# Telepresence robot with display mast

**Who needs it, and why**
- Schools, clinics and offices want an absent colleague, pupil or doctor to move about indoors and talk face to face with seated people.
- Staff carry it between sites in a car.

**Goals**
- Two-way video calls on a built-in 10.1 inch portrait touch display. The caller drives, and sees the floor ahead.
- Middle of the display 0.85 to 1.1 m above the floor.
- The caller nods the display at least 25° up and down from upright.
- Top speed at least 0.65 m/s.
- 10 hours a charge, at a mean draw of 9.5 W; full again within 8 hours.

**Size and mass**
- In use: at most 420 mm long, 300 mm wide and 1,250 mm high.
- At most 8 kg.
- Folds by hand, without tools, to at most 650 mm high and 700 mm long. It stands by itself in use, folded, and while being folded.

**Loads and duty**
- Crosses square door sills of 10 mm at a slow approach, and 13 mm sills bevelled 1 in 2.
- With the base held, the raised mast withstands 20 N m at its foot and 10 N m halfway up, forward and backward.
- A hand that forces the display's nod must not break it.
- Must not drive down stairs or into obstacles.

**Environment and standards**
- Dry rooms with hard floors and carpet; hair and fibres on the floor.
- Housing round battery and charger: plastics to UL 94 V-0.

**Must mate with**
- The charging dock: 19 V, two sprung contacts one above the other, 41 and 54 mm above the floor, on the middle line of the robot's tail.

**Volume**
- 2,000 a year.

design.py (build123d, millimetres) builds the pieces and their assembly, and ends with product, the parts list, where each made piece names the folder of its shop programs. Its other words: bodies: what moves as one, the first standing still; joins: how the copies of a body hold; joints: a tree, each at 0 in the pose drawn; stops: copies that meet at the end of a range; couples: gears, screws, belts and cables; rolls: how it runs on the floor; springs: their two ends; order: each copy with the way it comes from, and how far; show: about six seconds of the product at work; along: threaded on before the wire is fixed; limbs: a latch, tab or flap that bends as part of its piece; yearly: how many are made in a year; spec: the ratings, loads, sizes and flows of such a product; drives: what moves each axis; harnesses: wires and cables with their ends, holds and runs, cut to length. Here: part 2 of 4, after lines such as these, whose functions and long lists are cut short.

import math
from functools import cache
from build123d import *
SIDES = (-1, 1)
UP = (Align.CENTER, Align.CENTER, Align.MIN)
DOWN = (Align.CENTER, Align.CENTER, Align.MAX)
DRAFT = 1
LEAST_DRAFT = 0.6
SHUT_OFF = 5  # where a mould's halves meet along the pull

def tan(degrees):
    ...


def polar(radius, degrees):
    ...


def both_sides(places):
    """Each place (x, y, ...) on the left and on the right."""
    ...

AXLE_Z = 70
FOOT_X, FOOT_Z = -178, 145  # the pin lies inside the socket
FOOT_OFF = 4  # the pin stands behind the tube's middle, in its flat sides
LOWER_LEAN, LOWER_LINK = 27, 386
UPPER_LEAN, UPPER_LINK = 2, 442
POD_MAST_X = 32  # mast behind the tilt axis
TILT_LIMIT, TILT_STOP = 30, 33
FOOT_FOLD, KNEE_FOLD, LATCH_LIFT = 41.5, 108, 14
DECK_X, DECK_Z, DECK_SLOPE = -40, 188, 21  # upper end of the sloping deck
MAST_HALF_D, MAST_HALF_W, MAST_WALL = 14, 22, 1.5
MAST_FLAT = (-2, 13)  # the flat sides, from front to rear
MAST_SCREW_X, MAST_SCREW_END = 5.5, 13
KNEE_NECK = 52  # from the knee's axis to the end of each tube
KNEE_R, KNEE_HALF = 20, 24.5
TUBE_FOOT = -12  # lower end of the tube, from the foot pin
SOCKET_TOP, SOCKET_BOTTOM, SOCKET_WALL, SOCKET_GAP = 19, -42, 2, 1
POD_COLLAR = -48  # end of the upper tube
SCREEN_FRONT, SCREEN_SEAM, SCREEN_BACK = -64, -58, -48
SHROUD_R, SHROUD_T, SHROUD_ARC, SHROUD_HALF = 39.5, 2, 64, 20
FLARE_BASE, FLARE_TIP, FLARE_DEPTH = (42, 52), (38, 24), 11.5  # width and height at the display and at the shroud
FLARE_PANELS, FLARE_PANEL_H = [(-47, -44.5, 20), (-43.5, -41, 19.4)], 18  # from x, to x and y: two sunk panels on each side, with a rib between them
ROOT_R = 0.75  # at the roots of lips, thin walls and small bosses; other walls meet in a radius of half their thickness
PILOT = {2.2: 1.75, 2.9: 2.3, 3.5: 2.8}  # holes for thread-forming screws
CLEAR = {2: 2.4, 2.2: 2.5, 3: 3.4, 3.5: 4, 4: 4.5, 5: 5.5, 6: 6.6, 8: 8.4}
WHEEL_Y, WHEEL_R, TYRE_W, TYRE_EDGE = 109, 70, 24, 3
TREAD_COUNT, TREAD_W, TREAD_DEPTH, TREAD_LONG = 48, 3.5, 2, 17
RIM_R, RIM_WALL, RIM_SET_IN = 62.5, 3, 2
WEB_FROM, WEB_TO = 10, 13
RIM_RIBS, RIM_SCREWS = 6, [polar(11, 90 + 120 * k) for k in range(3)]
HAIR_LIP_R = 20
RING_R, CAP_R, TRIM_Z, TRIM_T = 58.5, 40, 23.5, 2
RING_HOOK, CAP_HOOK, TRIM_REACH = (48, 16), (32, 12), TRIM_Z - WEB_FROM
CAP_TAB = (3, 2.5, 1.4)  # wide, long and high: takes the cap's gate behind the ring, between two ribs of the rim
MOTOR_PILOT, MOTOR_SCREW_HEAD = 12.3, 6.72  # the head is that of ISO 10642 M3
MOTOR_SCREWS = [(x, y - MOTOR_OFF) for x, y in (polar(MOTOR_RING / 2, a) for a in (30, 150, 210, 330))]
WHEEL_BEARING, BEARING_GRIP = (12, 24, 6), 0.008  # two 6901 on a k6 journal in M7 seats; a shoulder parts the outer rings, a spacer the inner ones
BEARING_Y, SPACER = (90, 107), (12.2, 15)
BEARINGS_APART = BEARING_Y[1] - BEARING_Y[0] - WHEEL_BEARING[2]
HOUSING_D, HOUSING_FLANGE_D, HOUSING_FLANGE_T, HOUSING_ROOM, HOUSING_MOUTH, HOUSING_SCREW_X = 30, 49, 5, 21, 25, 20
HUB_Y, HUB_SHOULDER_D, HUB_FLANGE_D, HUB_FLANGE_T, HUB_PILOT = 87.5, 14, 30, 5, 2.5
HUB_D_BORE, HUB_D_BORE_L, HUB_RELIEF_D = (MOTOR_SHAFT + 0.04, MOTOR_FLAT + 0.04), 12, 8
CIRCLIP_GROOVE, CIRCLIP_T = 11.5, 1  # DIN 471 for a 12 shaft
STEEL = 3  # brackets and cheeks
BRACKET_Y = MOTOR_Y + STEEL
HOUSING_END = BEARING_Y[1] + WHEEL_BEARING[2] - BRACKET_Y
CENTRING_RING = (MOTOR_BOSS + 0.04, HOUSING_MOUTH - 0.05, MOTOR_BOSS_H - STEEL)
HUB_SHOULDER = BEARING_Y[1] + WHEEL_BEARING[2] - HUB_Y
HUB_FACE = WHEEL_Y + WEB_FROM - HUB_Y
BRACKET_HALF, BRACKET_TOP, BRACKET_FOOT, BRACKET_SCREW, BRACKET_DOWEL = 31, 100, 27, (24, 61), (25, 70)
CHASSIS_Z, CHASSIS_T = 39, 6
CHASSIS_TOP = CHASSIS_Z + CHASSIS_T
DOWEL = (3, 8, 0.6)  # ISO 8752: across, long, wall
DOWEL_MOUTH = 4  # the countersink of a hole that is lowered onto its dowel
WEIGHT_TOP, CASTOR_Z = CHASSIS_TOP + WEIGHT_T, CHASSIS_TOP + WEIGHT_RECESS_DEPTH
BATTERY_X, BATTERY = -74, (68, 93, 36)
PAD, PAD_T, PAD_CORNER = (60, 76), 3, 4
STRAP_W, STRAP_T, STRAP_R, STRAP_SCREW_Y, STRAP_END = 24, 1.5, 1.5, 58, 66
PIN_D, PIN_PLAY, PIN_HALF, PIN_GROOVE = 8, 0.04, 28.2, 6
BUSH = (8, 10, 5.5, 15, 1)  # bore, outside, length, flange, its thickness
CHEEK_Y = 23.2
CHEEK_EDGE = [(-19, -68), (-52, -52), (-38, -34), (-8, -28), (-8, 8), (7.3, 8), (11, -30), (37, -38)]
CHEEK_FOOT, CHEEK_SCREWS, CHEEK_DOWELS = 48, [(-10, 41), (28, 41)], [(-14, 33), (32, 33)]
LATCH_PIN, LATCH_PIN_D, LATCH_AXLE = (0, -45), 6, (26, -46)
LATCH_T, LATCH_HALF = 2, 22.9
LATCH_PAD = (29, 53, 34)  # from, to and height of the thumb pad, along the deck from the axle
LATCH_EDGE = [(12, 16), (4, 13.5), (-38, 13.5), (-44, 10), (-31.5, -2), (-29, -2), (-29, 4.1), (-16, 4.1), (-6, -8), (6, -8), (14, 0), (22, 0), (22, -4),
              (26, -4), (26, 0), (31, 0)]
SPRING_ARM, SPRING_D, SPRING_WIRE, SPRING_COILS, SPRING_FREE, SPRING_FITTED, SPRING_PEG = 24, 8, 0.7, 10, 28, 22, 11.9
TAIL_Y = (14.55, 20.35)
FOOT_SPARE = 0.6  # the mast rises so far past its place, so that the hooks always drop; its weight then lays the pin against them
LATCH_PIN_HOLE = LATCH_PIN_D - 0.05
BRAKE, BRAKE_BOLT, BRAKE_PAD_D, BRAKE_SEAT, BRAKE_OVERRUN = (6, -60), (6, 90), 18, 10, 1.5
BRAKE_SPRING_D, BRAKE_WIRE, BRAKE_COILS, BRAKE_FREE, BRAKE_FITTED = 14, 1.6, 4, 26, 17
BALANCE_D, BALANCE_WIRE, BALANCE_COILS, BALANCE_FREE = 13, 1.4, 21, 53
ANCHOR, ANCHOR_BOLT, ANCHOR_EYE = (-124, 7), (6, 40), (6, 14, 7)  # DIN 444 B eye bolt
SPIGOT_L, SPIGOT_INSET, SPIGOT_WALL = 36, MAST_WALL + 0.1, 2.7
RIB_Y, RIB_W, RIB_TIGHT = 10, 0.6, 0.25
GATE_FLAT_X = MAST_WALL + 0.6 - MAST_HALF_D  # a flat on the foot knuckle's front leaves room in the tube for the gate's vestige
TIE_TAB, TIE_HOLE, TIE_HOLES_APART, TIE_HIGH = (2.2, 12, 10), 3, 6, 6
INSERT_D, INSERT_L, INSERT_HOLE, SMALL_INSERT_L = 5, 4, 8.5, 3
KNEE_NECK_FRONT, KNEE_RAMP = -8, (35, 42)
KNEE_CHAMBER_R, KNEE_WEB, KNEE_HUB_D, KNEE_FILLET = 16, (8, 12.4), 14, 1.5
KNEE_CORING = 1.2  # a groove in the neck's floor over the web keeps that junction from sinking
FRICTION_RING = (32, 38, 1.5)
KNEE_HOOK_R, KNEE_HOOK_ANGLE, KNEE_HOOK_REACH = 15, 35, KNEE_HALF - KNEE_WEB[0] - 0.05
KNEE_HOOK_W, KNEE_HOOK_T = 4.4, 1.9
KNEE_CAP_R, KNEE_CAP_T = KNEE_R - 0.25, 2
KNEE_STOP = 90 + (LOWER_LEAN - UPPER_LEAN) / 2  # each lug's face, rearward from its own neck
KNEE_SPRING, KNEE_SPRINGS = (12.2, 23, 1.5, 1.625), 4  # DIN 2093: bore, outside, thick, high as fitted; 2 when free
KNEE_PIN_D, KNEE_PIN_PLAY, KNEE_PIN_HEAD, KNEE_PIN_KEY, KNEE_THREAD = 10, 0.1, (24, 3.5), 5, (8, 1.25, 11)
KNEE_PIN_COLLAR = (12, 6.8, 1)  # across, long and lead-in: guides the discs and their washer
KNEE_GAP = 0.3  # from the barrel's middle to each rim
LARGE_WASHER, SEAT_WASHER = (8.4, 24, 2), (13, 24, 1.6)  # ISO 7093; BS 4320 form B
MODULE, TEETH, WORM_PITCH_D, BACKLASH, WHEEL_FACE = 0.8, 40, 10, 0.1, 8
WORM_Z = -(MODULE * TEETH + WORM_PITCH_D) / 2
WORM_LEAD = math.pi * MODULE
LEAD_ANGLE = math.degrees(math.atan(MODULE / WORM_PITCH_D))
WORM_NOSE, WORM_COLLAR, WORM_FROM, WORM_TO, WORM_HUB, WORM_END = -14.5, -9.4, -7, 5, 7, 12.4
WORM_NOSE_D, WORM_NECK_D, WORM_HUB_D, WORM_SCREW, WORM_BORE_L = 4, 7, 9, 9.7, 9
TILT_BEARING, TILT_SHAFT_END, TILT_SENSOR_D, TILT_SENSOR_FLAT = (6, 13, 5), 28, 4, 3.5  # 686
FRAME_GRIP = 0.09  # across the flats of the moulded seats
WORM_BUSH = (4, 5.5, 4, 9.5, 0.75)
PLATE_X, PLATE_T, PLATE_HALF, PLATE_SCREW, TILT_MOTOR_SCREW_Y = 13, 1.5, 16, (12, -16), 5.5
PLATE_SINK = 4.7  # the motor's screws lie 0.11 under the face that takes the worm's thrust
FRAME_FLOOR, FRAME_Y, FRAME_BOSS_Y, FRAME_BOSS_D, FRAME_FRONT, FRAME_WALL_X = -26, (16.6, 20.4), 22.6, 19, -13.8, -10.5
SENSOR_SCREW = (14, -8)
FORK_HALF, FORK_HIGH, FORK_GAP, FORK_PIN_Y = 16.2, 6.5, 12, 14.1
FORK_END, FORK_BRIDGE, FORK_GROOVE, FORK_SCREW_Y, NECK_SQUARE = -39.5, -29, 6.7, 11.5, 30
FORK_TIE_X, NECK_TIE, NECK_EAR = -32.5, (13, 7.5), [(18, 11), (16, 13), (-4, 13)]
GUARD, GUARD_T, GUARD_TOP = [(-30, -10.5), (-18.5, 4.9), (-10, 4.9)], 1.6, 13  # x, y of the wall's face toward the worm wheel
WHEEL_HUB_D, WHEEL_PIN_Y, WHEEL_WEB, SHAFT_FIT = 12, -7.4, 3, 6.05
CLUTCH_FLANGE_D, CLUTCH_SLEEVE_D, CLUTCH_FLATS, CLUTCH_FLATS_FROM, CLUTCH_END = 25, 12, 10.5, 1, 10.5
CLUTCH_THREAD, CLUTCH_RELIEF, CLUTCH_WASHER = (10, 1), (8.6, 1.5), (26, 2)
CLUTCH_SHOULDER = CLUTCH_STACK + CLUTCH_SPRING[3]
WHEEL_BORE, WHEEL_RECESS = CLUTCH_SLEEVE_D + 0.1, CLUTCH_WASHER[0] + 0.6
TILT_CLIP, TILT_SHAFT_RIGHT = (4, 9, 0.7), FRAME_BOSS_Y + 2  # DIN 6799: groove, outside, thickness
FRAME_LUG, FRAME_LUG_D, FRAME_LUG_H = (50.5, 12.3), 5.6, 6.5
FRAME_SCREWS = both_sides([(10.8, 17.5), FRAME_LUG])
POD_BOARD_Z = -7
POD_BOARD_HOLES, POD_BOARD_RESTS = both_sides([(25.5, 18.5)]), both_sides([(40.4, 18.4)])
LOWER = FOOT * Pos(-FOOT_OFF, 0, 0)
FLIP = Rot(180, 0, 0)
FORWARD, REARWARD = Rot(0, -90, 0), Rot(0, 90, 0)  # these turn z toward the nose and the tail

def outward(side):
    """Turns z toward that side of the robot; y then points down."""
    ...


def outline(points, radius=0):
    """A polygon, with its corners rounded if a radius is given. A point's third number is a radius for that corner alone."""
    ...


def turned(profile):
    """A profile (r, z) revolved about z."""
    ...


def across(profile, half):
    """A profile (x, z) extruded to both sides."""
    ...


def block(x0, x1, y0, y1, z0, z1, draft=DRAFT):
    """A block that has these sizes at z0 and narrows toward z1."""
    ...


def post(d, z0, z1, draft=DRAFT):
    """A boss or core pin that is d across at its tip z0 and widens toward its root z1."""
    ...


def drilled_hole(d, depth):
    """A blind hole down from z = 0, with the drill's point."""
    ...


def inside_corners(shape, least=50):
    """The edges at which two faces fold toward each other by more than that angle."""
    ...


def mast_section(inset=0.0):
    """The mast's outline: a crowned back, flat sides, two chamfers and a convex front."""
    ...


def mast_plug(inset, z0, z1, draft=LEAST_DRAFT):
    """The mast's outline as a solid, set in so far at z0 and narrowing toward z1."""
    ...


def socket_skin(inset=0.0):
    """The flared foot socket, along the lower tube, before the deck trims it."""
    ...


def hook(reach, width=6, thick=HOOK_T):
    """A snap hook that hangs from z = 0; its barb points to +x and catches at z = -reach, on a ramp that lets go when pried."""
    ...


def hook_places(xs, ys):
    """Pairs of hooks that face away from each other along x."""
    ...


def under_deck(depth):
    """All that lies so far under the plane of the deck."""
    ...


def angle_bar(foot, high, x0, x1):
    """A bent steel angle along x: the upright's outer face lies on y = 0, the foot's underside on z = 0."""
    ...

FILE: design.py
def make_motor_bracket():
    high = AXLE_Z - CHASSIS_TOP
    with BuildPart() as bracket:
        add(angle_bar(BRACKET_FOOT, BRACKET_TOP - CHASSIS_TOP, -BRACKET_HALF, BRACKET_HALF))
        fillet(bracket.edges().filter_by(Axis.Y).group_by(Axis.Z)[-1], 12)
        with Locations(Plane.XZ), Locations((0, high)):
            Hole(MOTOR_PILOT / 2)
            with GridLocations(2 * HOUSING_SCREW_X, 1, 2, 1):
                Hole(1.5)
            with Locations(*[(x, -y) for x, y in MOTOR_SCREWS]):
                CounterSinkHole(CLEAR[3] / 2, MOTOR_SCREW_HEAD / 2, counter_sink_angle=90)
        for d, (x, y) in ((CLEAR[4], BRACKET_SCREW), (DOWEL[0], BRACKET_DOWEL)):
            with Locations((0, BRACKET_Y - y)), GridLocations(2 * x, 1, 2, 1):
                Hole(d / 2)
    return bracket.part


def housing_profile():
    r, flange = HOUSING_D / 2, HOUSING_FLANGE_D / 2
    return [(flange, 0), (flange, HOUSING_FLANGE_T - 0.5), (flange - 0.5, HOUSING_FLANGE_T), (r, HOUSING_FLANGE_T),
            (r, HOUSING_END - 0.5), (r - 0.5, HOUSING_END)]


def housing_seats():
    """The outer and the inner bearing's seat, each from its mouth to the shoulder between them."""
    seat, room, mouth = (WHEEL_BEARING[1] - BEARING_GRIP) / 2, HOUSING_ROOM / 2, HOUSING_MOUTH / 2
    inner, outer = BEARING_Y[0] + WHEEL_BEARING[2] - BRACKET_Y, BEARING_Y[1] - BRACKET_Y
    ring, lead = CENTRING_RING[2] + 0.1, BEARING_Y[0] - BRACKET_Y - 0.5
    return ([(seat + 0.4, HOUSING_END), (seat, HOUSING_END - 0.4), (seat, outer), (room, outer)],
            [(mouth + 0.4, 0), (mouth, 0.4), (mouth, ring), (seat + 0.1, ring), (seat + 0.1, lead - 0.5), (seat, lead), (seat, inner), (room, inner)])


def make_bearing_spacer():
    return make_washer(*SPACER, BEARINGS_APART)


def ring_profiles():
    """The centring ring's outside and bore, with their lead-ins."""
    bore, outside, high = CENTRING_RING[0] / 2, CENTRING_RING[1] / 2, CENTRING_RING[2]
    return [(outside, 0), (outside, high - 0.3), (outside - 0.3, high)], [(bore + 0.4, high), (bore, high - 0.4), (bore, 0)]


def make_centring_ring():
    """Centres the bearing housing on the gearbox's boss."""
    outside, bore = ring_profiles()
    return turned(outside + bore)


def make_bearing_housing():
    outer, inner = housing_seats()
    with BuildPart() as housing:
        add(turned(housing_profile() + outer + inner[::-1]))
        with GridLocations(2 * HOUSING_SCREW_X, 1, 2, 1):
            Hole(CLEAR[3] / 2)
    return housing.part


def hub_profile():
    journal, end = (WHEEL_BEARING[0] + BEARING_GRIP) / 2, HUB_FACE + HUB_PILOT
    back, shoulder, flange = HUB_FACE - HUB_FLANGE_T, HUB_SHOULDER_D / 2, HUB_FLANGE_D / 2
    return [(journal - 0.5, 0), (journal, 0.5), (journal, HUB_SHOULDER), (shoulder, HUB_SHOULDER), (shoulder, back), (flange, back), (flange, HUB_FACE),
            (journal, HUB_FACE), (journal, end - 0.5), (journal - 0.5, end)]


HUB_GROOVE = BEARING_Y[0] - HUB_Y - CIRCLIP_T - 0.1


def d_section(d, over_flat):
    """A round with one flat, toward -y."""
    with BuildSketch() as section:
        Circle(d / 2)
        with Locations((0, d / 2 - over_flat)):
            Rectangle(d, d, align=(Align.CENTER, Align.MAX), mode=Mode.SUBTRACT)
    return section.sketch


def make_wheel_hub():
    with BuildPart() as hub:
        add(turned([(0, 0), *hub_profile(), (0, HUB_FACE + HUB_PILOT)]))
        add(Pos(0, 0, HUB_GROOVE) * make_washer(CIRCLIP_GROOVE, HUB_SHOULDER_D, CIRCLIP_T + 0.1), mode=Mode.SUBTRACT)
        extrude(d_section(*HUB_D_BORE), HUB_FACE, mode=Mode.SUBTRACT)
        add(turned([(0, HUB_D_BORE_L - 1.5), (HUB_RELIEF_D / 2, HUB_D_BORE_L), (HUB_RELIEF_D / 2, 40), (0, 40)]), mode=Mode.SUBTRACT)
        with Locations(*RIM_SCREWS):
            Hole(2)
    return hub.part


RING_HOOK_PLACES = hook_places(RING_HOOK[0], (-RING_HOOK[1], RING_HOOK[1]))
CAP_HOOK_PLACES = hook_places(CAP_HOOK[0], (-CAP_HOOK[1], CAP_HOOK[1]))


def rim_bed():
    """The face that the tyre is moulded on; it is widest at the web."""
    return [(RIM_R - 0.2, RIM_SET_IN), (RIM_R, (WEB_FROM + WEB_TO) / 2), (RIM_R - 0.2, TYRE_W - RIM_SET_IN)]


@cache
def make_wheel_rim():
    inner, pilot, lip = RIM_R - RIM_WALL, WHEEL_BEARING[0] / 2 + 0.1, HAIR_LIP_R
    with BuildPart() as rim:
        add(turned([*rim_bed(), (inner + 0.2, TYRE_W - RIM_SET_IN), (inner, WEB_TO, RIM_WALL / 2), (pilot, WEB_TO), (pilot, WEB_FROM),
                    (lip - 0.15, WEB_FROM, ROOT_R), (lip, 1), (lip + 1.5, 1), (lip + 1.65, WEB_FROM, ROOT_R), (inner, WEB_FROM, RIM_WALL / 2),
                    (inner + 0.2, RIM_SET_IN)]))
        with PolarLocations(0, RIM_RIBS):
            add(block(17, RING_R - 2, -1, 1, WEB_TO, TRIM_Z))
            add(block(RING_R - 4, inner + 1, -1, 1, WEB_TO, TRIM_Z - 3))
        fillet(inside_corners(rim.part).filter_by(lambda edge: edge.center().Z < TRIM_Z - 4), ROOT_R)
        with Locations(*RIM_SCREWS):
            Hole(CLEAR[4] / 2)
        with Locations(*RING_HOOK_PLACES, *CAP_HOOK_PLACES), Locations((-1.6, 0, WEB_FROM)):
            Box(3.4, 6.4, WEB_TO - WEB_FROM, align=UP, mode=Mode.SUBTRACT)
    return rim.part


def make_tyre():
    lip = RIM_R - RIM_WALL + 0.2
    with BuildPart() as tyre:
        with BuildSketch(Plane.XZ) as section:
            add(outline([(lip, RIM_SET_IN), *rim_bed(), (lip, TYRE_W - RIM_SET_IN), (lip + 0.1, TYRE_W), (WHEEL_R - 0.15, TYRE_W),
                         (WHEEL_R, TREAD_LONG), (WHEEL_R - 0.2, 0), (lip + 0.1, 0)]))
            fillet([v for v in section.vertices() if RIM_R + 1 < v.X < WHEEL_R - 0.1], TYRE_EDGE)
        revolve(axis=Axis.Z)
        with PolarLocations(WHEEL_R, TREAD_COUNT, 180 / TREAD_COUNT):
            add(block(-TREAD_DEPTH, 3, -TREAD_W / 2, TREAD_W / 2, -1, TREAD_LONG - 1), mode=Mode.SUBTRACT)
    return tyre.part


def make_wheel_ring():
    with BuildPart() as ring:
        add(turned([(CAP_R + 0.2, 0), (RING_R + 0.8, 0), (RING_R + 0.8, 1), (RING_R, TRIM_T), (CAP_R + 0.8, TRIM_T), (CAP_R + 0.2, TRIM_T - 0.6)]))
        with Locations(*RING_HOOK_PLACES):
            add(hook(TRIM_REACH))
    return ring.part


def make_wheel_cap():
    wide, long, high = CAP_TAB
    with BuildPart() as cap:
        add(turned([(0, 0), (CAP_R, 0), (CAP_R, TRIM_T - 0.6), (CAP_R - 0.6, TRIM_T), (CAP_R - 10, TRIM_T + 0.5), (0, TRIM_T + 0.5)]))
        add(block(-wide / 2, wide / 2, CAP_R - long, CAP_R + 1, 0, -high) & post(2 * CAP_R, 0, -high, -DRAFT))
        with Locations(*CAP_HOOK_PLACES):
            add(hook(TRIM_REACH))
    return cap.part


STRAP_HALF, STRAP_HIGH = BATTERY[1] / 2 + 0.3, BATTERY[2] + 2 * PAD_T - 2  # the pads are squeezed by a third


def make_battery_strap():
    y, low, high = STRAP_HALF + STRAP_T / 2, STRAP_T / 2, STRAP_HIGH + STRAP_T / 2
    with BuildPart() as strap:
        with BuildSketch(Plane.YZ):
            with BuildLine():
                FilletPolyline((-STRAP_END - 2, low), (-y, low), (-y, high), (y, high), (y, low), (STRAP_END + 2, low), radius=STRAP_R + STRAP_T / 2)
                offset(amount=STRAP_T / 2)
            make_face()
            Rectangle(2 * STRAP_END, 200, mode=Mode.INTERSECT)
        extrude(amount=STRAP_W / 2, both=True)
        with GridLocations(1, 2 * STRAP_SCREW_Y, 1, 2):
            Hole(CLEAR[4] / 2)
    return strap.part


def make_battery_pad():
    with BuildPart() as pad:
        with BuildSketch():
            RectangleRounded(*PAD, PAD_CORNER)
        extrude(amount=PAD_T)
    return pad.part


CHARGE_PIN = [(1.2, -10), (1.5, -9.7), (1.5, -2.2), (1.73, -2), (1.73, 0), (3, 0), (3, 1), (1.75, 1), (1.75, 6.9), (1.15, 7.5)]


def make_charge_pin():
    """Its knurled neck keeps it from turning with its nuts. The dock's contacts are the sprung ones."""
    with BuildPart() as pin:
        add(turned([(0, CHARGE_PIN[0][1]), *CHARGE_PIN, (0, CHARGE_PIN[-1][1])]))
    return pin.part


# ======== Foot hinge


def cheek_flat(bottom):
    """The upright of a mast cheek about the foot pin, down to that height. The end of its slot stops the folded mast clear of the cover."""
    radius, raised = math.hypot(*BRAKE), math.degrees(math.atan2(BRAKE[1], BRAKE[0]))
    play = math.degrees((CLEAR[6] - BRAKE_BOLT[0]) / 2 / radius)
    with BuildSketch() as flat:
        add(outline([(CHEEK_EDGE[0][0], bottom), *CHEEK_EDGE, (CHEEK_EDGE[-1][0], bottom)]))
        fillet([v for v in flat.vertices() if v.Y > bottom + 1], 7.5)
        with BuildLine() as path:
            CenterArc((0, 0), radius, raised + BRAKE_OVERRUN, play - BRAKE_OVERRUN - FOOT_FOLD)
        SlotArc(path.edge(), CLEAR[6], mode=Mode.SUBTRACT)
    return flat.sketch


def cheek_holes(side):
    return [Pos(x, side * STEEL, z) * outward(side) for x, z in ((0, 0), LATCH_AXLE)]


def on_cheek_foot(side, places):
    return [Pos(x, side * (y - CHEEK_Y), WEIGHT_TOP + STEEL - FOOT_Z) for x, y in places]


def cheek_dowel_holes(side):
    return [place * Pos(0, 0, -STEEL) * FLIP for place in on_cheek_foot(side, CHEEK_DOWELS)]


@cache
def make_right_cheek():
    """About the foot pin; its inner face lies on y = 0."""
    low = WEIGHT_TOP - FOOT_Z
    with BuildPart() as cheek:
        add(Pos(0, 0, low) * angle_bar(CHEEK_FOOT - CHEEK_Y, 120, min(CHEEK_EDGE)[0], CHEEK_EDGE[-1][0]))
        extrude(Plane.XZ * cheek_flat(low), 40, both=True, mode=Mode.INTERSECT)
        with Locations(*cheek_holes(1)):
            Hole(PIN_D / 2)
        with Locations(*on_cheek_foot(1, CHEEK_SCREWS)):
            Hole(CLEAR[5] / 2)
        with Locations(*cheek_dowel_holes(1)):
            CounterSinkHole(DOWEL[0] / 2, DOWEL_MOUTH / 2, counter_sink_angle=90)
    return cheek.part


def make_left_cheek():
    with BuildPart() as cheek:
        mirror(make_right_cheek(), about=Plane.XZ)
    return cheek.part


PIN_GROOVE_Y, PIN_GROOVE_W = CHEEK_Y + STEEL + 0.1, 0.8


def make_cross_pin():
    with BuildPart() as pin:
        Cylinder((PIN_D - PIN_PLAY) / 2, 2 * PIN_HALF)
        chamfer(pin.edges().filter_by(GeomType.CIRCLE), 0.4)
        with Locations((0, 0, PIN_GROOVE_Y), (0, 0, -PIN_GROOVE_Y - PIN_GROOVE_W)):
            add(make_washer(PIN_GROOVE, PIN_D + 2, PIN_GROOVE_W), mode=Mode.SUBTRACT)  # for DIN 6799 clips
    return pin.part


def latch_flat(top):
    """One side of the latch about its axle, with x along the deck, up to that height."""
    along = [tuple(Vector(p).rotate(Axis.Z, -DECK_SLOPE))[:2] for p in LATCH_EDGE]
    start, end, high = LATCH_PAD
    with BuildSketch() as flat:
        add(outline([(start, top), (start, high - 8), *along, (end, high - 8), (end, top)]))
        fillet([v for v in flat.vertices() if v.Y < top - 1], 0.5)
        Circle(PIN_D / 2 + 0.1, mode=Mode.SUBTRACT)
    return flat.sketch


def make_foot_latch():
    """A channel: its web is the thumb pad, and each side ends in a hook with a ramp."""
    high = LATCH_PAD[2]
    with BuildPart() as latch:
        with BuildSketch(Plane.YZ), Locations((0, high - 50)):
            RectangleRounded(2 * LATCH_HALF, 100, 2 * LATCH_T)
            RectangleRounded(2 * (LATCH_HALF - LATCH_T), 100 - 2 * LATCH_T, LATCH_T, mode=Mode.SUBTRACT)
        extrude(amount=60, both=True)
        extrude(Plane.XZ * latch_flat(high + 1), 30, both=True, mode=Mode.INTERSECT)
    return latch.part


def make_latch_pin():
    """Knurled where it sits in the left tail."""
    with BuildPart() as pin:
        Cylinder(LATCH_PIN_D / 2, 2 * LATCH_HALF)
        chamfer(pin.edges().filter_by(GeomType.CIRCLE), 0.3)
    return pin.part


def make_latch_spring():
    return make_washer(SPRING_D - 2 * SPRING_WIRE, SPRING_D, SPRING_FITTED)


SHOE_BORE = BRAKE_BOLT[0] + 0.2


def shoe_profile():
    shank, pad = (BRAKE_SEAT - 0.06) / 2, BRAKE_PAD_D / 2
    return [(shank - 0.5, 0), (shank, 0.5), (shank, TAIL_Y[1]), (pad, TAIL_Y[1]), (pad, CHEEK_Y)]


def make_brake_shoe():
    """The two shoes float in the knuckle's tail and meet in the middle, so the spring's force bends neither tail nor cheeks."""
    return turned([(SHOE_BORE / 2, 0), *shoe_profile(), (SHOE_BORE / 2, CHEEK_Y)])


def make_brake_spring():
    return make_washer(BRAKE_SPRING_D - 2 * BRAKE_WIRE, BRAKE_SPRING_D, BRAKE_FITTED)


ANCHOR_Z = CHASSIS_Z + ANCHOR_BOLT[1]
BALANCE_LOOPS = Vector(ANCHOR[0] - 1.2, ANCHOR[1], ANCHOR_Z + sum(ANCHOR_EYE[:2]) / 4), Vector(FOOT_X + BRAKE[0], ANCHOR[1], FOOT_Z + BRAKE[1])
BALANCE_WAY = (BALANCE_LOOPS[1] - BALANCE_LOOPS[0]).normalized()
BALANCE_ENDS = [loop + BALANCE_WAY * side * (BALANCE_D - BALANCE_WIRE) / 2 for loop, side in zip(BALANCE_LOOPS, SIDES)]
BALANCE_FITTED = round((BALANCE_ENDS[1] - BALANCE_ENDS[0]).length, 1)


def make_balance_spring():
    """One loop hangs in the anchor bolt's eye; the right brake shoe passes through the other."""
    return make_washer(BALANCE_D - 2 * BALANCE_WIRE, BALANCE_D, BALANCE_FITTED)


def mast_screws(z):
    """On the tube's skin with z outward: one on each flat side and one on the front."""
    sides = [Pos(MAST_SCREW_X, side * MAST_HALF_W, z) * outward(side) for side in SIDES]
    return sides + [Pos(-MAST_HALF_D, 0, z) * FORWARD]


SOCKET_SCREW_Z = 12.8
INSERT_DEPTH = SPIGOT_INSET  # under the tube's skin: the inserts stand proud of the drafted spigot, so the screws clamp the tube on brass
FOOT_PIN = Pos(FOOT_OFF, 0, 0) * outward(1)


def in_tube(x, z):
    """A place given from the foot pin, level and plumb, in the frame of the lower tube."""
    point = (LOWER.inverse() * Pos(FOOT_X + x, 0, FOOT_Z + z)).position
    return point.X, point.Z

def tail_edge():
    """The tail's outline; its upper edge bears on the latch axle as the hard stop."""
    x, z = in_tube(*tuple(Vector(LATCH_AXLE).rotate(Axis.Z, -FOOT_SPARE))[:2])
    axle_at, root = Vector(x, z), Vector(MAST_HALF_D - SPIGOT_INSET, TUBE_FOOT)
    way = (axle_at - root).normalized().rotate(Axis.Z, -math.degrees(math.asin(PIN_D / 2 / (axle_at - root).length)))
    heel = root + way * ((axle_at - root).length + 5)
    pin_x, pin_z = in_tube(*LATCH_PIN)
    shoe_x, shoe_z = in_tube(*BRAKE)
    return [(MAST_FLAT[0] + 1, TUBE_FOOT), (root.X, root.Y), (heel.X, heel.Y), (shoe_x + 8, shoe_z - 4), (shoe_x + 3.5, shoe_z - 8.3),
            (shoe_x - 4, shoe_z - 8.3), (pin_x - 7.5, pin_z - 4), (pin_x - 7.8, pin_z + 10), (MAST_FLAT[0] + 3, TUBE_FOOT - 8)]


def foot_bore():
    top, half = TUBE_FOOT + SPIGOT_L + 4, TAIL_Y[0] - 0.05
    return mast_plug(SPIGOT_INSET + INSERT_L - 0.1, TUBE_FOOT, top) & block(-20, 20, -half, half, TUBE_FOOT, top, LEAST_DRAFT)


def spigot_ribs(root, tip):
    """Two narrow crush ribs in front and two behind keep a drafted spigot from rocking. The tube is pressed on and flattens them."""
    lead, crest = math.copysign(1, root - tip), MAST_WALL - RIB_TIGHT / 2
    crests = [(root, crest), (tip + 4 * lead, crest), (tip + lead, MAST_WALL + 0.8)]
    with BuildPart() as ribs:
        loft([Pos(0, 0, z) * mast_section(inset) for z, inset in crests], ruled=True)
        add(mast_plug(MAST_WALL + 1.2, root, tip, 0), mode=Mode.SUBTRACT)
        add(block(-20, 20, RIB_Y - RIB_W / 2, RIB_Y + RIB_W / 2, tip, root, -LEAST_DRAFT), mode=Mode.INTERSECT)
        mirror(about=Plane.XZ)
    return ribs.part


TAB_BACK = MAST_HALF_D - SPIGOT_INSET - 1.4
FOOT_TAB = Pos(0, 0, TUBE_FOOT + SPIGOT_L + 4)


def tie_tab():
    """Stands on a spigot's end. The wires' tie is threaded through its two holes, so it can't slide off."""
    thick, wide, high = TIE_TAB
    return block(TAB_BACK - thick, TAB_BACK, -wide / 2, wide / 2, 0, high)


def tie_holes(tab):
    return [tab * Pos(TAB_BACK, side * TIE_HOLES_APART / 2, TIE_HIGH) * REARWARD for side in SIDES]


def make_foot_knuckle(drilled=True):
    top = TUBE_FOOT + SPIGOT_L + 4
    with BuildPart() as knuckle:
        add([mast_plug(SPIGOT_INSET, TUBE_FOOT, top), spigot_ribs(TUBE_FOOT, top)])
        add(foot_bore(), mode=Mode.SUBTRACT)
        add(block(-MAST_HALF_D, GATE_FLAT_X, -RIB_Y, RIB_Y, TUBE_FOOT, top, 0), mode=Mode.SUBTRACT)
        for side in SIDES:
            add(across(tail_edge(), 30) & block(-30, 80, side * TAIL_Y[0], side * TAIL_Y[1], TUBE_FOOT, -60, LEAST_DRAFT))
        add(FOOT_TAB * tie_tab())
        if drilled:
            with Locations(*tie_holes(FOOT_TAB)):
                Cylinder(TIE_HOLE / 2, TIE_TAB[0], align=DOWN, mode=Mode.SUBTRACT)
            with Locations(FOOT_PIN):
                Cylinder(BUSH[1] / 2, 60, mode=Mode.SUBTRACT)
            for d, place in ((LATCH_PIN_HOLE, LATCH_PIN), (BRAKE_SEAT, BRAKE)):
                with Locations(Plane.XZ), Locations(in_tube(*place)):
                    Cylinder(d / 2, 60, mode=Mode.SUBTRACT)
            with Locations(*mast_screws(SOCKET_SCREW_Z)):
                add(drilled_hole(INSERT_D, INSERT_HOLE), mode=Mode.SUBTRACT)
    return knuckle.part


SOCKET_SEATS = (5.8, 5.8, 2.8)  # the screw heads' seats outside the tube: sunk at the sides, proud in front


def socket_screw_holes():
    return [place * turned([(0, -1), (CLEAR[4] / 2, -1), (CLEAR[4] / 2, seat), (4.1, seat), (4.8, 60), (0, 60)])
            for place, seat in zip(mast_screws(SOCKET_SCREW_Z), SOCKET_SEATS)]


def make_foot_socket():
    with BuildPart() as socket:
        add(socket_skin())
        chamfer(socket.edges().group_by(Axis.Z)[-1], 1.2)
        add(socket_skin(SOCKET_WALL), mode=Mode.SUBTRACT)
        for low, y in both_sides([(4.2, MAST_HALF_W + 0.1), (5.4, CHEEK_Y + STEEL + 0.4)]):
            add(block(MAST_SCREW_X - low - 0.2, MAST_SCREW_X + low + 0.2, y, 2 * y, SOCKET_TOP, SOCKET_SCREW_Z - low,
                      LEAST_DRAFT) & socket_skin(SOCKET_WALL / 2))
        add(block(-2 * MAST_HALF_D, -MAST_HALF_D - 0.1, -4.4, 4.4, SOCKET_TOP, SOCKET_SCREW_Z - 4.2, LEAST_DRAFT) & socket_skin(SOCKET_WALL / 2))
        add(mast_plug(-0.2, SOCKET_TOP + 1, SOCKET_TOP - SOCKET_WALL - 0.1, 0), mode=Mode.SUBTRACT)
        add(LOWER.inverse() * under_deck(-SOCKET_GAP), mode=Mode.SUBTRACT)
        add(socket_screw_holes(), mode=Mode.SUBTRACT)
    return socket.part


# ======== Tubes and knee

LOWER_TUBE = (TUBE_FOOT, LOWER_LINK - KNEE_NECK)
UPPER_TUBE = (KNEE_NECK, UPPER_LINK + POD_COLLAR)
LOWER_TUBE_SCREWS = mast_screws(SOCKET_SCREW_Z) + mast_screws(LOWER_TUBE[1] - MAST_SCREW_END)
UPPER_TUBE_SCREWS = mast_screws(UPPER_TUBE[0] + MAST_SCREW_END) + mast_screws(UPPER_TUBE[1] - MAST_SCREW_END)


def tube(ends, screws):
    with BuildPart() as length:
        with BuildSketch(Plane.XY.offset(ends[0])):
            add(mast_section())
            add(mast_section(MAST_WALL), mode=Mode.SUBTRACT)
        extrude(amount=ends[1] - ends[0])
        with Locations(*screws):
            Cylinder(CLEAR[4] / 2, 8, mode=Mode.SUBTRACT)
    return length.part


def make_lower_tube():
    with BuildPart() as lower:
        add(tube(LOWER_TUBE, LOWER_TUBE_SCREWS))
        with Locations(FOOT_PIN):
            Cylinder(BUSH[1] / 2, 60, mode=Mode.SUBTRACT)
    return lower.part


def make_upper_tube():
    return tube(UPPER_TUBE, UPPER_TUBE_SCREWS)


def neck_relief(inset=0.0):
    """What is taken off the front of a knuckle's neck, so that the knee folds further."""
    with BuildPart() as relief:
        for z, x in ((-5, KNEE_NECK_FRONT), (KNEE_RAMP[0], KNEE_NECK_FRONT), (KNEE_RAMP[1] + 2, -MAST_HALF_D - 2)):
            with BuildSketch(Plane.XY.offset(z)):
                add(outline([(x + inset + 0.4, -30), (x + inset, 0), (x + inset + 0.4, 30), (-30, 30), (-30, -30)]))
        loft(ruled=True)
    return relief.part


BARREL = outward(-1)  # a knuckle's half of the barrel lies on its left


def knuckle_bore():
    """The wires' way down the spigot and through a window into the chamber."""
    top = KNEE_NECK + SPIGOT_L
    pad = MAST_HALF_W - INSERT_DEPTH - INSERT_L + 0.15
    (near, far), floor = KNEE_WEB, KNEE_R - KNEE_CORING
    groove = [(KNEE_R, near + 0.5), (floor, near + 1.5, ROOT_R), (floor, far - 1, ROOT_R), (KNEE_R, far)]
    with BuildPart() as bore:
        add(mast_plug(SPIGOT_INSET + SPIGOT_WALL - 0.5, top, 5))
        add(across([(KNEE_NECK_FRONT + 3.4, 4), (KNEE_NECK_FRONT + 3, KNEE_RAMP[0] + 1.5), (-MAST_HALF_D, KNEE_RAMP[1] + 5), (-30, 4)], 30), mode=Mode.SUBTRACT)
        add(block(-30, KNEE_NECK_FRONT, -6.8, 6.8, 30, top + 1, LEAST_DRAFT), mode=Mode.SUBTRACT)
        for side in SIDES:
            add(block(MAST_SCREW_X - 4.6, 20, side * (pad - 0.2), side * 30, 4, top + 1, LEAST_DRAFT), mode=Mode.SUBTRACT)
        fillet(bore.edges().filter_by(lambda edge: edge.length > top / 2 and edge.center().X > MAST_SCREW_X), KNEE_FILLET)
        add(BARREL * turned([(0, -0.1), (KNEE_R, -0.1), *groove, (KNEE_R, 30), (0, 30)]), mode=Mode.SUBTRACT)
        add(block(-4.4, 7, -KNEE_WEB[0] - 0.1, -2.4, 24, 12))
    return bore.part


def stop_lug():
    """Reaches from the web across into the other knuckle's chamber; z lies along the barrel."""
    with BuildPart() as lug:
        add(block(KNEE_HUB_D / 2 + 0.8, KNEE_CHAMBER_R - 0.8, -4.2, 0.08, KNEE_WEB[0], -5, LEAST_DRAFT))
        add(block(KNEE_HUB_D / 2 - 2, KNEE_CHAMBER_R + 1, -4.2, 0.08, KNEE_WEB[0], 1, LEAST_DRAFT))
    return lug.part


def on_barrel(degrees):
    """About the barrel's axis, with x so far rearward from the neck and y back toward the neck."""
    return Location(Plane((0, 0, 0), (math.sin(math.radians(degrees)), 0, math.cos(math.radians(degrees))), (0, -1, 0)))


KNEE_CAP = on_barrel(90 + KNEE_HOOK_ANGLE)
KNEE_HOOK_PLACES = hook_places(KNEE_HOOK_R, [0])
KNEE_TAB = Pos(0, 0, KNEE_NECK + SPIGOT_L) * Rot(0, 0, 180)


def barb_room(place):
    """A gap in the chamber's fillet, where a barb of the cap catches behind the web."""
    near, half = KNEE_WEB[0], KNEE_HOOK_W / 2 + 0.3
    return place * block(-3, 3, -half, half, near, near - 3, -DRAFT) & post(2 * KNEE_CHAMBER_R - 0.1, near, near - 3, 3)


@cache
def make_knee_knuckle(drilled=True):
    near, far = KNEE_WEB
    seat, ring, hub, pin = FRICTION_RING[2] / 2, FRICTION_RING[1] / 2 + 0.1, KNEE_HUB_D / 2, KNEE_PIN_D / 2 + 0.05
    hollow = [(0, -1), (ring, -1), (ring, seat), (KNEE_CHAMBER_R + 0.15, seat), (KNEE_CHAMBER_R, near, KNEE_FILLET), (hub + 0.15, near, KNEE_FILLET),
              (hub, seat), (pin + 0.12, seat), (pin, far), (KNEE_CHAMBER_R + 0.5, far, KNEE_FILLET), (KNEE_CHAMBER_R + 0.8, 30), (0, 30)]
    top = KNEE_NECK + SPIGOT_L
    with BuildPart() as knuckle:
        add(mast_plug(0, 8, KNEE_NECK, 0))
        add(neck_relief(), mode=Mode.SUBTRACT)
        add(BARREL * post(2 * KNEE_R + 0.6, KNEE_GAP, -30, LEAST_DRAFT), mode=Mode.SUBTRACT)
        add(BARREL * post(2 * KNEE_R - 0.5, KNEE_HALF, KNEE_GAP, LEAST_DRAFT))
        add([mast_plug(SPIGOT_INSET, KNEE_NECK, top), spigot_ribs(KNEE_NECK, top)])
        add(BARREL * turned(hollow), mode=Mode.SUBTRACT)
        add(knuckle_bore(), mode=Mode.SUBTRACT)
        add(on_barrel(KNEE_STOP) * stop_lug().mirror(Plane.XZ))
        add(KNEE_TAB * tie_tab())
        with Locations(*[KNEE_CAP * place for place in KNEE_HOOK_PLACES]):
            add(block(-3, 0.18, -2.36, 2.36, far + 0.5, near), mode=Mode.SUBTRACT)
        add([KNEE_CAP * barb_room(place) for place in KNEE_HOOK_PLACES], mode=Mode.SUBTRACT)
        if drilled:
            with Locations(*tie_holes(KNEE_TAB)):
                Cylinder(TIE_HOLE / 2, TIE_TAB[0], align=DOWN, mode=Mode.SUBTRACT)
            with Locations(*mast_screws(KNEE_NECK + MAST_SCREW_END)):
                add(drilled_hole(INSERT_D, INSERT_HOLE), mode=Mode.SUBTRACT)
    return knuckle.part


KNEE_STACK = KNEE_WEB[1] + LARGE_WASHER[2]
KNEE_DISC_SEAT = KNEE_WEB[1] + SEAT_WASHER[2]
KNEE_PIN_SEAT = KNEE_DISC_SEAT + KNEE_SPRINGS * KNEE_SPRING[3]
KNEE_SHANK = KNEE_PIN_SEAT + KNEE_WEB[1]
KNEE_KEY_DEPTH = 4.5


def knee_pin_profile():
    (head, high), (collar, guide, lead), (d, _, long) = KNEE_PIN_HEAD, KNEE_PIN_COLLAR, KNEE_THREAD
    shank, tip = (KNEE_PIN_D - KNEE_PIN_PLAY) / 2, -KNEE_SHANK - long
    return [(d / 2 - 0.8, tip), (d / 2, tip + 0.8), (d / 2, -KNEE_SHANK), (shank - 0.2, -KNEE_SHANK), (shank, 0.6 - KNEE_SHANK), (shank, -guide - lead),
            (collar / 2, -guide), (collar / 2, 0), (head / 2, 0), (head / 2, high - 0.5), (head / 2 - 0.5, high)]


def make_knee_pin():
    """A shoulder bolt: the knuckles turn on its plain shank, and the nut is run up tight on its shoulder."""
    profile, high = knee_pin_profile(), KNEE_PIN_HEAD[1]
    with BuildPart() as pin:
        add(turned([(0, profile[0][1]), *profile, (0, high)]))
        add(Pos(0, 0, high) * drilled_hole(KNEE_PIN_KEY, KNEE_KEY_DEPTH + 1.5), mode=Mode.SUBTRACT)
        with BuildSketch(Plane.XY.offset(high)):
            RegularPolygon(KNEE_PIN_KEY / 2 + 0.03, 6, major_radius=False)
        extrude(amount=-KNEE_KEY_DEPTH, mode=Mode.SUBTRACT)
    return pin.part


def knee_cap(profile):
    with BuildPart() as cap:
        add(turned([(KNEE_CHAMBER_R - 0.5, 0), (KNEE_CAP_R, 0), (KNEE_CAP_R, 0.7), (KNEE_R - 2, KNEE_CAP_T), *profile]))
        with Locations(*KNEE_HOOK_PLACES):
            add(hook(KNEE_HOOK_REACH, KNEE_HOOK_W, KNEE_HOOK_T))
    return cap.part


def make_plain_knee_cap():
    return knee_cap([(0, KNEE_CAP_T), (0, 0)])


def make_ringed_knee_cap():
    return knee_cap([(13.5, KNEE_CAP_T), (12.5, 1), (9, 1), (8, KNEE_CAP_T), (0, KNEE_CAP_T + 0.4), (0, 0)])


# ======== Pod and tilt drive

POD_MAST = Pos(POD_MAST_X, 0, 0)
FRAME_END = POD_COLLAR - SPIGOT_L
FRAME_TAB = POD_MAST * Pos(0, 0, FRAME_END) * FLIP
FRAME_INSET = SPIGOT_INSET - 0.2  # at the top of its spigot
NECK_TIE_HOLE = Pos(NECK_TIE[0], FRAME_Y[1], NECK_TIE[1]) * outward(1)
WORM = Pos(0, 0, WORM_Z) * Location(Plane.YZ)  # z along the worm, toward the motor; y up


def frame_bore():
    return POD_MAST * mast_plug(FRAME_INSET + INSERT_L + 0.1, FRAME_FLOOR, FRAME_END)


def motor_notch():
    return block(10, 60, -8.6, 8.6, FRAME_FLOOR, FRAME_FLOOR - 4.5, 2)


def bearing_seat():
    """Along the tilt axis, from the middle: six flats grip the bearing and give as the moulding's size strays."""
    r, floor = TILT_BEARING[1] / 2 + 0.1, FRAME_BOSS_Y - TILT_BEARING[2]
    with BuildPart() as seat:
        add(post(2 * r, floor, FRAME_BOSS_Y, 0))
        with BuildSketch():
            RegularPolygon((TILT_BEARING[1] - FRAME_GRIP) / 2, 6, major_radius=False)
        extrude(amount=FRAME_BOSS_Y, mode=Mode.INTERSECT)
        add(turned([(0, FRAME_Y[0] - 1), (r - 1, FRAME_Y[0] - 1), (r - 1, FRAME_BOSS_Y - 1.3), (r + 0.3, FRAME_BOSS_Y), (r + 0.9, 60), (0, 60)]))
    return seat.part


def frame_lugs():
    """Reach back beside the motor; a hand under the pod's tail bears on them."""
    with BuildPart() as lugs:
        with BuildSketch(Plane.XY.offset(FRAME_FLOOR)):
            SlotCenterPoint((FRAME_LUG[0] - 3.8, FRAME_LUG[1] + 2.5), FRAME_LUG, FRAME_LUG_D)
        extrude(amount=FRAME_LUG_H, taper=DRAFT)
        mirror(about=Plane.XZ)
    return lugs.part


def frame_pilots():
    return [Pos(x, y, FRAME_FLOOR) * post(PILOT[2.2], 8, 0, 0) for x, y in FRAME_SCREWS]


def make_tilt_frame(drilled=True):
    """The right cheek has an ear that the neck's wires are tied to."""
    inner, outer = FRAME_Y
    cheek = [(-7, 11), (-12, 4), (FRAME_FRONT, FRAME_FLOOR), (42.5, FRAME_FLOOR), (42, POD_BOARD_Z - 4), (20.5, POD_BOARD_Z - 4), (19.5, -2)]
    with BuildPart() as frame:
        add([POD_MAST * mast_plug(FRAME_INSET, FRAME_FLOOR, FRAME_END), POD_MAST * spigot_ribs(FRAME_FLOOR, FRAME_END)])
        add([frame_bore(), motor_notch()], mode=Mode.SUBTRACT)
        add([FRAME_TAB * tie_tab(), frame_lugs()])
        for side, top in zip(SIDES, ([(7, 11)], NECK_EAR)):
            add(across(cheek + top, 30) & block(-30, 60, side * (inner - 0.3), side * outer, FRAME_FLOOR, 20, LEAST_DRAFT))
            add(block(PLATE_X - 4.4, PLATE_X + 0.1, side * 8.6, side * (inner + 1), FRAME_FLOOR, PLATE_SCREW[1] + 3.5, LEAST_DRAFT))
            add(outward(side) * post(FRAME_BOSS_D, FRAME_BOSS_Y, inner + 1))
        for half, top in ((inner + 1, WORM_Z + 3.5), (8, WORM_Z + 5.5)):
            add(block(FRAME_FRONT, FRAME_WALL_X, -half, half, FRAME_FLOOR, top, LEAST_DRAFT))
        add(Pos(SENSOR_SCREW[0], 0, SENSOR_SCREW[1]) * outward(-1) * post(5, FRAME_BOSS_Y, inner + 1))
        with Locations(*POD_BOARD_HOLES):
            add(post(4.6, POD_BOARD_Z, FRAME_FLOOR, LEAST_DRAFT))
            add(post(PILOT[2.2], POD_BOARD_Z - 7, POD_BOARD_Z, 0), mode=Mode.SUBTRACT)
        with Locations(*POD_BOARD_RESTS):
            add(post(2.6, POD_BOARD_Z, POD_BOARD_Z - 5))
        add([*[outward(side) * bearing_seat() for side in SIDES], *frame_pilots()], mode=Mode.SUBTRACT)
        if drilled:
            with Locations(*tie_holes(FRAME_TAB), NECK_TIE_HOLE):
                Cylinder(TIE_HOLE / 2, outer - inner, align=DOWN, mode=Mode.SUBTRACT)
            with Locations(*[POD_MAST * place for place in mast_screws(POD_COLLAR - MAST_SCREW_END)]):
                add(drilled_hole(INSERT_D, INSERT_HOLE), mode=Mode.SUBTRACT)
            with Locations(WORM * Pos(0, 0, FRAME_WALL_X)):
                Cylinder(WORM_BUSH[1] / 2, 10, mode=Mode.SUBTRACT)
            with Locations(Plane.YZ.offset(PLATE_X)), Locations(*[(side * PLATE_SCREW[0], PLATE_SCREW[1]) for side in SIDES]):
                Cylinder(PILOT[2.2] / 2, 12, mode=Mode.SUBTRACT)
            with Locations(Plane.XZ.offset(FRAME_BOSS_Y)), Locations(SENSOR_SCREW):
                Cylinder(PILOT[2.2] / 2, 8, align=DOWN, mode=Mode.SUBTRACT)
    return frame.part


def motor_plate_flat():
    """About the motor's shaft."""
    with BuildSketch() as flat:
        add(outline([(-PLATE_HALF, -4.6), (PLATE_HALF, -4.6), (PLATE_HALF, 8.5), (-PLATE_HALF, 8.5)], 1.5))
        Circle(2.55, mode=Mode.SUBTRACT)
        with Locations((0, PLATE_SCREW[1] - WORM_Z)), GridLocations(2 * PLATE_SCREW[0], 1, 2, 1):
            Circle(CLEAR[2.2] / 2, mode=Mode.SUBTRACT)
    return flat.sketch


TILT_MOTOR_SCREWS = [Pos(side * TILT_MOTOR_SCREW_Y, 0) * FLIP for side in SIDES]


def make_motor_plate():
    with BuildPart() as plate:
        extrude(motor_plate_flat(), PLATE_T)
        with Locations(*TILT_MOTOR_SCREWS):
            CounterSinkHole(CLEAR[2] / 2, PLATE_SINK / 2, counter_sink_angle=90)
    return plate.part


WORM_TIP_R, WORM_ROOT_R = WORM_PITCH_D / 2 + MODULE, WORM_PITCH_D / 2 - 1.25 * MODULE
WORM_ROOT_W = WORM_LEAD / 2 - 2.5 * MODULE * tan(20)
WORM_CHAMFER = WORM_TIP_R - WORM_NECK_D / 2  # 45 degrees to below the root, so the thread ends blunt; the mesh reaches 2.2 to each side of the axis


def worm_profile():
    nose, neck, hub = WORM_NOSE_D / 2 - 0.02, WORM_NECK_D / 2, WORM_HUB_D / 2
    return [(nose - 0.4, WORM_NOSE), (nose, WORM_NOSE + 0.4), (nose, WORM_COLLAR), (neck, WORM_COLLAR), (neck, WORM_FROM),
            (WORM_TIP_R, WORM_FROM + WORM_CHAMFER), (WORM_TIP_R, WORM_TO - WORM_CHAMFER), (neck, WORM_TO), (neck, WORM_HUB), (hub, WORM_HUB),
            (hub, WORM_END - 0.3), (hub - 0.3, WORM_END)]


def make_worm():
    """One right-hand start; a gap faces -y at z = 0."""
    out = WORM_TIP_R + 0.2
    root, mouth = WORM_ROOT_W / 2, WORM_ROOT_W / 2 + (out - WORM_ROOT_R) * tan(20)
    with BuildPart() as turn:
        with BuildLine():
            Helix(WORM_LEAD, WORM_LEAD, WORM_PITCH_D / 2)
        with BuildSketch(Plane.XZ):
            add(outline([(WORM_ROOT_R, -root), (out, -mouth), (out, mouth), (WORM_ROOT_R, root)]))
        sweep(is_frenet=True)
    with BuildPart() as worm:
        add(turned([(0, WORM_NOSE), *worm_profile(), (0, WORM_END)]))
        for k in range(-3, 2):
            add(Pos(0, 0, k * WORM_LEAD) * Rot(0, 0, -90) * turn.part, mode=Mode.SUBTRACT)
        add(turned([(0, WORM_END - WORM_BORE_L - 0.9), (1.5, WORM_END - WORM_BORE_L), (1.5, WORM_END), (0, WORM_END)]), mode=Mode.SUBTRACT)
        with Locations(Pos(0, 0, WORM_SCREW) * outward(-1)):
            Cylinder(1.5, 10, mode=Mode.SUBTRACT)
    return worm.part


def gear_outline():
    """Involute teeth of 20 degrees; one points along +y."""
    pitch = MODULE * TEETH / 2
    base, root, tip = pitch * math.cos(math.radians(20)), pitch - 1.25 * MODULE, pitch + MODULE
    involute = lambda r: math.degrees(math.tan(math.acos(min(base / r, 1))) - math.acos(min(base / r, 1)))
    half = lambda r: math.degrees((WORM_LEAD / 2 - BACKLASH) / 2 / pitch) + involute(pitch) - involute(r)
    step = 360 / TEETH
    with BuildSketch() as gear:
        with BuildLine():
            for middle in (90 + k * step for k in range(TEETH)):
                for side in SIDES:
                    ThreePointArc(*[polar(r, middle + side * half(r)) for r in (root, pitch, tip)])
                Line(polar(tip, middle - half(tip)), polar(tip, middle + half(tip)))
                Line(polar(root, middle + half(root)), polar(root, middle + step - half(root)))
        make_face()
    return gear.sketch


def make_worm_wheel():
    """Its teeth wind to the right at the worm's lead angle."""
    face = WHEEL_FACE / 2
    twist = math.degrees(face * tan(LEAD_ANGLE) / (MODULE * TEETH / 2))
    with BuildPart() as wheel:
        loft([Pos(0, 0, side * face) * Rot(0, 0, side * twist) * gear_outline() for side in SIDES], ruled=True)
        add([post(WHEEL_RECESS, side * WHEEL_WEB / 2, side * face, 0) for side in SIDES], mode=Mode.SUBTRACT)
        Hole(WHEEL_BORE / 2)
    return wheel.part


def clutch_hub_profile():
    hub, flange, sleeve, start, face = WHEEL_HUB_D / 2, CLUTCH_FLANGE_D / 2, CLUTCH_SLEEVE_D / 2, 0.3 - FORK_GAP, -WHEEL_WEB / 2
    screw = CLUTCH_THREAD[0] / 2
    return [(hub - 0.4, start), (hub, start + 0.4), (hub, face - 2), (flange, face - 2), (flange, face), (sleeve, face), (sleeve, CLUTCH_SHOULDER),
            (screw, CLUTCH_SHOULDER), (screw, CLUTCH_END - 0.6), (screw - 0.6, CLUTCH_END)]


def make_clutch_hub():
    """Pinned to the tilt shaft. A disc spring presses washer and worm wheel against its flange; the nut is run up tight on the sleeve's shoulder."""
    profile = clutch_hub_profile()
    with BuildPart() as hub:
        add(turned([(SHAFT_FIT / 2, profile[0][1]), *profile, (SHAFT_FIT / 2, CLUTCH_END)]))
        add(Pos(0, 0, CLUTCH_SHOULDER) * make_washer(CLUTCH_RELIEF[0], CLUTCH_SLEEVE_D, CLUTCH_RELIEF[1]), mode=Mode.SUBTRACT)
        with PolarLocations(CLUTCH_FLATS / 2, 2, 90), Locations((0, 0, CLUTCH_FLATS_FROM)):
            Box(2, CLUTCH_SLEEVE_D, CLUTCH_END, align=(Align.MIN, Align.CENTER, Align.MIN), mode=Mode.SUBTRACT)
        with Locations(Pos(0, 0, WHEEL_PIN_Y) * outward(1)):
            Cylinder(1, 20, mode=Mode.SUBTRACT)
    return hub.part


def clutch_washer_flat():
    with BuildSketch() as bore:
        Circle(CLUTCH_SLEEVE_D / 2 + 0.1)
        Rectangle(CLUTCH_WASHER[0], CLUTCH_FLATS + 0.15, mode=Mode.INTERSECT)
    with BuildSketch() as flat:
        Circle(CLUTCH_WASHER[0] / 2)
        add(bore.sketch, mode=Mode.SUBTRACT)
    return flat.sketch


def make_clutch_washer():
    """The sleeve's flats turn it, so a slipping wheel turns neither spring nor nut."""
    with BuildPart() as washer:
        extrude(clutch_washer_flat(), CLUTCH_WASHER[1])
    return washer.part


TILT_PINS, TILT_GROOVE_Y = (-FORK_PIN_Y, WHEEL_PIN_Y, FORK_PIN_Y), FRAME_BOSS_Y + 0.2


def tilt_shaft_profile():
    r, tip = TILT_BEARING[0] / 2, TILT_SENSOR_D / 2 - 0.02
    return [(tip - 0.3, -TILT_SHAFT_END), (tip, 0.3 - TILT_SHAFT_END), (tip, 0.3 - FRAME_BOSS_Y), (r - 0.3, 0.3 - FRAME_BOSS_Y),
            (r, 0.6 - FRAME_BOSS_Y), (r, TILT_SHAFT_RIGHT - 0.3), (r - 0.3, TILT_SHAFT_RIGHT)]


def make_tilt_shaft():
    with BuildPart() as shaft:
        add(turned([(0, -TILT_SHAFT_END), *tilt_shaft_profile(), (0, TILT_SHAFT_RIGHT)]))
        add(Pos(0, 0, TILT_GROOVE_Y) * make_washer(*TILT_CLIP[:2], PIN_GROOVE_W), mode=Mode.SUBTRACT)
        add(block(-3, 3, TILT_SENSOR_D / 2 - TILT_SENSOR_FLAT, -5, -TILT_SHAFT_END, -FRAME_BOSS_Y, 0), mode=Mode.SUBTRACT)
        with Locations(*[Pos(0, 0, y) * outward(1) for y in TILT_PINS]):
            Cylinder(1, 20, mode=Mode.SUBTRACT)
    return shaft.part


NECK_SCREWS = [(a * NECK_SQUARE / 2, b * NECK_SQUARE / 2) for a in SIDES for b in SIDES]


def flare(inset=0.0):
    with BuildPart() as body:
        for x, (wide, high), less in ((SCREEN_BACK, FLARE_BASE, 4 * inset), (SCREEN_BACK + 1, FLARE_BASE, 4 * inset),
                                      (SCREEN_BACK + FLARE_DEPTH - 2 * inset, FLARE_TIP, -inset)):
            y, z = wide / 2 - inset, (high - less) / 2
            with BuildSketch(Plane.YZ.offset(x)):
                add(outline([(-y, 0.4 - z), (0, -z), (y, 0.4 - z), (y, z - 0.4), (0, z), (-y, z - 0.4)]))
        loft(ruled=True)
    return body.part


def neck_hollow():
    """Open toward the display, between the four bosses."""
    with BuildPart() as hollow:
        add(flare(2.5))
        with Locations(Plane.YZ.offset(SCREEN_BACK)):
            for y, z in NECK_SCREWS:
                add(block(math.copysign(NECK_SQUARE / 2 - 4.2, y), 2 * y, math.copysign(NECK_SQUARE / 2 - 4.2, z), 2 * z, FLARE_DEPTH, -1), mode=Mode.SUBTRACT)
    return hollow.part


FORK_SCREWS = [Pos(FORK_END, side * FORK_SCREW_Y, 0) * FORWARD for side in SIDES]
NECK_FLOOR = 2


def fork_groove():
    return block(FORK_END - 0.4, FORK_BRIDGE + 0.4, -FORK_GROOVE, FORK_GROOVE, 3 - FORK_HIGH, 10, -SHUT_OFF)


def fork_pilots():
    return [place * post(PILOT[2.9] - 0.1, -8.5, 30, LEAST_DRAFT) for place in FORK_SCREWS]


def fork_guard():
    """A wall that keeps the wires off the worm wheel's teeth and leads them into the groove."""
    root, knee, tip = GUARD
    with BuildPart() as guard:
        extrude(outline([*GUARD, (tip[0], tip[1] + GUARD_T), (knee[0] - GUARD_T / 2, knee[1] + GUARD_T), (root[0], root[1] + 1.7 * GUARD_T)]),
                GUARD_TOP + 1, both=True, taper=LEAST_DRAFT)
        add(across([(root[0] - 1, 1 - FORK_HIGH), (0, 1 - FORK_HIGH), (0, GUARD_TOP), (knee[0] + 2, GUARD_TOP), (root[0] - 1, FORK_HIGH - 2)], 20),
            mode=Mode.INTERSECT)
    return guard.part


def make_tilt_fork(drilled=True):
    """Straddles the worm wheel; the wires are tied into the groove of its bridge."""
    with BuildPart() as plan:
        add(block(FORK_END, 10, -FORK_HALF, FORK_HALF, 0, 10, LEAST_DRAFT))
        add(block(FORK_BRIDGE, 20, -FORK_GAP - 0.1, FORK_GAP + 0.1, 10, 0, LEAST_DRAFT), mode=Mode.SUBTRACT)
        mirror(about=Plane.XY)
    with BuildPart() as fork:
        with BuildSketch(Plane.XZ):
            with Locations((FORK_END / 2, 0)):
                SlotCenterToCenter(-FORK_END, 2 * FORK_HIGH)
        extrude(amount=20, both=True)
        add(plan.part, mode=Mode.INTERSECT)
        add([fork_groove(), *fork_pilots()], mode=Mode.SUBTRACT)
        add(fork_guard())
        with GridLocations(1, 2 * FORK_PIN_Y, 1, 2):
            Hole(1)
        with Locations((FORK_TIE_X, 0)), GridLocations(1, TIE_HOLES_APART, 1, 2):
            Hole(TIE_HOLE / 2)
        if drilled:
            with Locations(Plane.XZ):
                Hole(SHAFT_FIT / 2)
    return fork.part


def neck_socket():
    """Takes the end of the fork; the wires and two screws pass its floor."""
    with BuildPart() as socket:
        with Locations(Plane.YZ):
            add(block(-FORK_HALF - 0.7, FORK_HALF + 0.7, -FORK_HIGH - 0.7, FORK_HIGH + 0.7, 20, FORK_END, LEAST_DRAFT))
            add(block(-6.5, 6.5, -3.5, 4.5, FORK_END, FORK_END - NECK_FLOOR))
        with Locations(*FORK_SCREWS):
            Cylinder(1.6, NECK_FLOOR, align=UP)
    return socket.part


def neck_insert_holes():
    """For M3 heat-set inserts."""
    return [Pos(SCREEN_BACK, y, z) * REARWARD * post(4, INSERT_L + 1, 0, 0) for y, z in NECK_SCREWS]


def make_neck():
    inner, lean = SHROUD_R - SHROUD_T, SHROUD_HALF * tan(LEAST_DRAFT)
    end = polar(SHROUD_R, 180 - SHROUD_ARC)[0]
    with BuildPart() as neck:
        add(outward(1) * turned([(inner - 1, -SHROUD_HALF), (SHROUD_R - lean, -SHROUD_HALF), (SHROUD_R, 0), (SHROUD_R - lean, SHROUD_HALF),
                                 (inner - 1, SHROUD_HALF)]))
        extrude(outline([(end, 0), (end - 0.5, 30), (-60, 30), (-60, -30), (end - 0.5, -30)]), 50, both=True, mode=Mode.INTERSECT)
        add(flare())
        add(outward(1) * turned([(0, -30), (inner + 1.5 * lean, -30), (inner, 0), (inner + 1.5 * lean, 30), (0, 30)]), mode=Mode.SUBTRACT)
        add([neck_hollow(), neck_socket(), *neck_insert_holes()], mode=Mode.SUBTRACT)
        with Locations(Plane.XZ):
            add([block(x0, x1, -FLARE_PANEL_H / 2, FLARE_PANEL_H / 2, side * (y + 2), side * y) for x0, x1, y in FLARE_PANELS
                 for side in SIDES], mode=Mode.SUBTRACT)
    return neck.part

def neck_slot(side):
    """The slot in the upper (1) or lower (-1) shell; it ends 3 degrees past the fork's travel. Face down, the mast stops the display first."""
    reach = Rot(0, side * TILT_STOP, 0) * block(-90, -15, -30, 30, side * FORK_HIGH, -side * 70, 0)
    return reach & block(-100, 0, -FORK_HALF - 1, FORK_HALF + 1, -side, side * 70)
